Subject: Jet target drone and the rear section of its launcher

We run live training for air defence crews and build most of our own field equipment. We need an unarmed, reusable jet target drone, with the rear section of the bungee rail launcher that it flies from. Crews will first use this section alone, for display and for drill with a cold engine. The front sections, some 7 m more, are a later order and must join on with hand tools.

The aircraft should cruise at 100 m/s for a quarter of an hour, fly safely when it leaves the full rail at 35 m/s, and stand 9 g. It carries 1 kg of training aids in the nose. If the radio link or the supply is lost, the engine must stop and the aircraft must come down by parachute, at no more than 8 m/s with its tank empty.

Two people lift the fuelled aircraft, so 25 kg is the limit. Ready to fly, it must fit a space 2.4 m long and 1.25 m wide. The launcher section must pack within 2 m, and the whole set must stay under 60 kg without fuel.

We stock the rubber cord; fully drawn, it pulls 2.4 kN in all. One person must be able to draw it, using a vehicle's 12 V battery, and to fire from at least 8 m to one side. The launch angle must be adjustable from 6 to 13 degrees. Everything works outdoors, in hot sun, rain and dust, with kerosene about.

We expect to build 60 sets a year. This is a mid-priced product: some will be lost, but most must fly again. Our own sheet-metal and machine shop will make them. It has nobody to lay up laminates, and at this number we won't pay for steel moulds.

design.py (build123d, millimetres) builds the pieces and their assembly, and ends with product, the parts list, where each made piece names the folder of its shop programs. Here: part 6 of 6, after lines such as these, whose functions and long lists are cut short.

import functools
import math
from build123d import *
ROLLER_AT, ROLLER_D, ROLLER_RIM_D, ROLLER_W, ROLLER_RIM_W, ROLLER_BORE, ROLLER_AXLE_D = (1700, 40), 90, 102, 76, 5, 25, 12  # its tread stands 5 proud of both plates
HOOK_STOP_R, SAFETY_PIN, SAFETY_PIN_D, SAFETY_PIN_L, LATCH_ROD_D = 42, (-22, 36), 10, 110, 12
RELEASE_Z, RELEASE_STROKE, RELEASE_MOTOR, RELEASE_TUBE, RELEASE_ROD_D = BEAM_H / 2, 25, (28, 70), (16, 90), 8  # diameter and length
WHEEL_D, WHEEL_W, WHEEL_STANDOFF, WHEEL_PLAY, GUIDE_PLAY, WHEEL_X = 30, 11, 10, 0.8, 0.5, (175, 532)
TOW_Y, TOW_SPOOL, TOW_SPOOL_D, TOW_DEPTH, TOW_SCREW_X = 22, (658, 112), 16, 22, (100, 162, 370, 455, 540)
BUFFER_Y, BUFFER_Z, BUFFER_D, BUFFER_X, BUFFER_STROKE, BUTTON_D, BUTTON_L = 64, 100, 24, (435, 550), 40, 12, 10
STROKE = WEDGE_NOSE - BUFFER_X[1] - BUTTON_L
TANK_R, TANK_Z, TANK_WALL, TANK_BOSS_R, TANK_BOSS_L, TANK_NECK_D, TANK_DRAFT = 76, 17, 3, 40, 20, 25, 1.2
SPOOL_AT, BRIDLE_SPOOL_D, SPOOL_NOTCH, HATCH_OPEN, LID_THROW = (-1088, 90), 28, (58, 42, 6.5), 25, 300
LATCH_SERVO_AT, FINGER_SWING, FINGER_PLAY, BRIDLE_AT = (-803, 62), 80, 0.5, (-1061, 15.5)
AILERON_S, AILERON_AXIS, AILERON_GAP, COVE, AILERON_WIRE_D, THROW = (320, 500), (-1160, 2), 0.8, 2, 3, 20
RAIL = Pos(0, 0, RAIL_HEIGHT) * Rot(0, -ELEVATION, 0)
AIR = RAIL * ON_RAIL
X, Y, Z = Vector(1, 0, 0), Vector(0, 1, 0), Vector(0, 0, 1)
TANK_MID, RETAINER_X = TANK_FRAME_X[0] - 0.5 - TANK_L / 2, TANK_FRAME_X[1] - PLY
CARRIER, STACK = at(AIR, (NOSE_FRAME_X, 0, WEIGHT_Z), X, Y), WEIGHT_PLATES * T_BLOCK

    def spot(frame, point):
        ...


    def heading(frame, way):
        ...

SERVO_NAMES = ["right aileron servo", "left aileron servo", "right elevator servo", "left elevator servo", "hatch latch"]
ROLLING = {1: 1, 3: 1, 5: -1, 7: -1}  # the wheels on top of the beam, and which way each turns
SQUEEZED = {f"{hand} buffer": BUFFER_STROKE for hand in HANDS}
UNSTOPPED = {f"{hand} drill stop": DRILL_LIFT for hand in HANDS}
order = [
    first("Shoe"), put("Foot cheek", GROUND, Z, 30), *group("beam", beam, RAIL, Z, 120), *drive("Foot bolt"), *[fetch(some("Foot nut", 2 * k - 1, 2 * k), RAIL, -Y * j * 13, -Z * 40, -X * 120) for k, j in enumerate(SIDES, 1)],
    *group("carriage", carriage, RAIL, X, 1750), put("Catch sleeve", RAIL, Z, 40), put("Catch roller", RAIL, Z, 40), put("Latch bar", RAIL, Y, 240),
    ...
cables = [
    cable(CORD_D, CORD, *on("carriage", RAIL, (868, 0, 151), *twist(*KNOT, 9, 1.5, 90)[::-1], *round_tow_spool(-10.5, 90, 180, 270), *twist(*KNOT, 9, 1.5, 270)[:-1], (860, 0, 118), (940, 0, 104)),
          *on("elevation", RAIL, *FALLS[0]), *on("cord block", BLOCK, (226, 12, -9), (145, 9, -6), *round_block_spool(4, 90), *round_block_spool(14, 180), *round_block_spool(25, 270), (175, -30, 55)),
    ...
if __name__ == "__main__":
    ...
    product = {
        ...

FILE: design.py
        "drives": [{"joint": "winch", "by": ["Winch motor-1", "Winch drum-1"], "rated": 120, "peak": 243, "speed": 72, "brake": True},
                   {"joint": "release", "by": ["Release actuator-1", "Release rod-1"], "rated": 400, "peak": 500, "speed": 10, "brake": True},
                   {"joint": "engine", "by": ["Engine-1", "Engine rotor-1"], "rated": 5, "peak": 6, "speed": 672000},
                   *[{"joint": name, "by": [f"Servo-{k}", f"Servo output-{k}"], "rated": 0.8, "peak": 2.5, "speed": 400} for k, name in enumerate(SERVO_NAMES, 1)]],
        "tools": [{"on": "Tank-1", "at": spot(AIR, (TANK_MID, TANK_Z)), "payload_kg": 4},  # fuel
                  {"on": "Weight carrier-1", "at": spot(CARRIER, Z * STACK / 2), "payload_kg": 1}],  # training aids, which replace as much of the balance weight; none are drawn
        "cables": cables,
        "order": order,
        "show": [{"move": {**UNSTOPPED}, "seconds": 0.4},  # a launch, as on the full rail
                 {"move": {"winch": 700}, "seconds": 1.2},
                 {"move": {name: THROW * j for name, j in zip(SERVO_NAMES, (1, 1, 1, -1))}, "seconds": 0.5},
                 {"move": {name: -THROW * j for name, j in zip(SERVO_NAMES, (1, 1, 1, -1))}, "seconds": 0.6},
                 {"move": {**{name: 0 for name in SERVO_NAMES[:4]}, "safety pin": SAFETY_PIN_L}, "seconds": 0.5},
                 {"move": {"engine": 1440}, "seconds": 0.3},
                 {"move": {"release": RELEASE_STROKE, "engine": 2160}, "seconds": 0.4},
                 {"move": {"carriage": STROKE - BUFFER_STROKE, "engine": 4320, "roller": round(math.degrees(2 * STROKE / ROLLER_D)),
                           **{f"wheel {k}": round(math.degrees(2 * STROKE / WHEEL_D)) * way for k, way in ROLLING.items()}}, "seconds": 0.9},
                 {"move": {"carriage": STROKE, **SQUEEZED, "aircraft": 60}, "seconds": 0.2},
                 {"move": {"aircraft": 700, "engine": 5760}, "seconds": 0.7},
                 {"move": {"hatch latch": FINGER_SWING}, "seconds": 0.3},
                 {"move": {"hatch.turn": HATCH_OPEN}, "seconds": 0.3},
                 {"move": {"hatch.slide": LID_THROW}, "seconds": 0.4}],
        "spec": {"grams": 46000, "volts": 12,
                 "loads": [{"on": "Tow spool-1", "newtons": 2400, "way": heading(RAIL, X), "at": spot(RAIL, TOW_SPOOL)}]},
    }
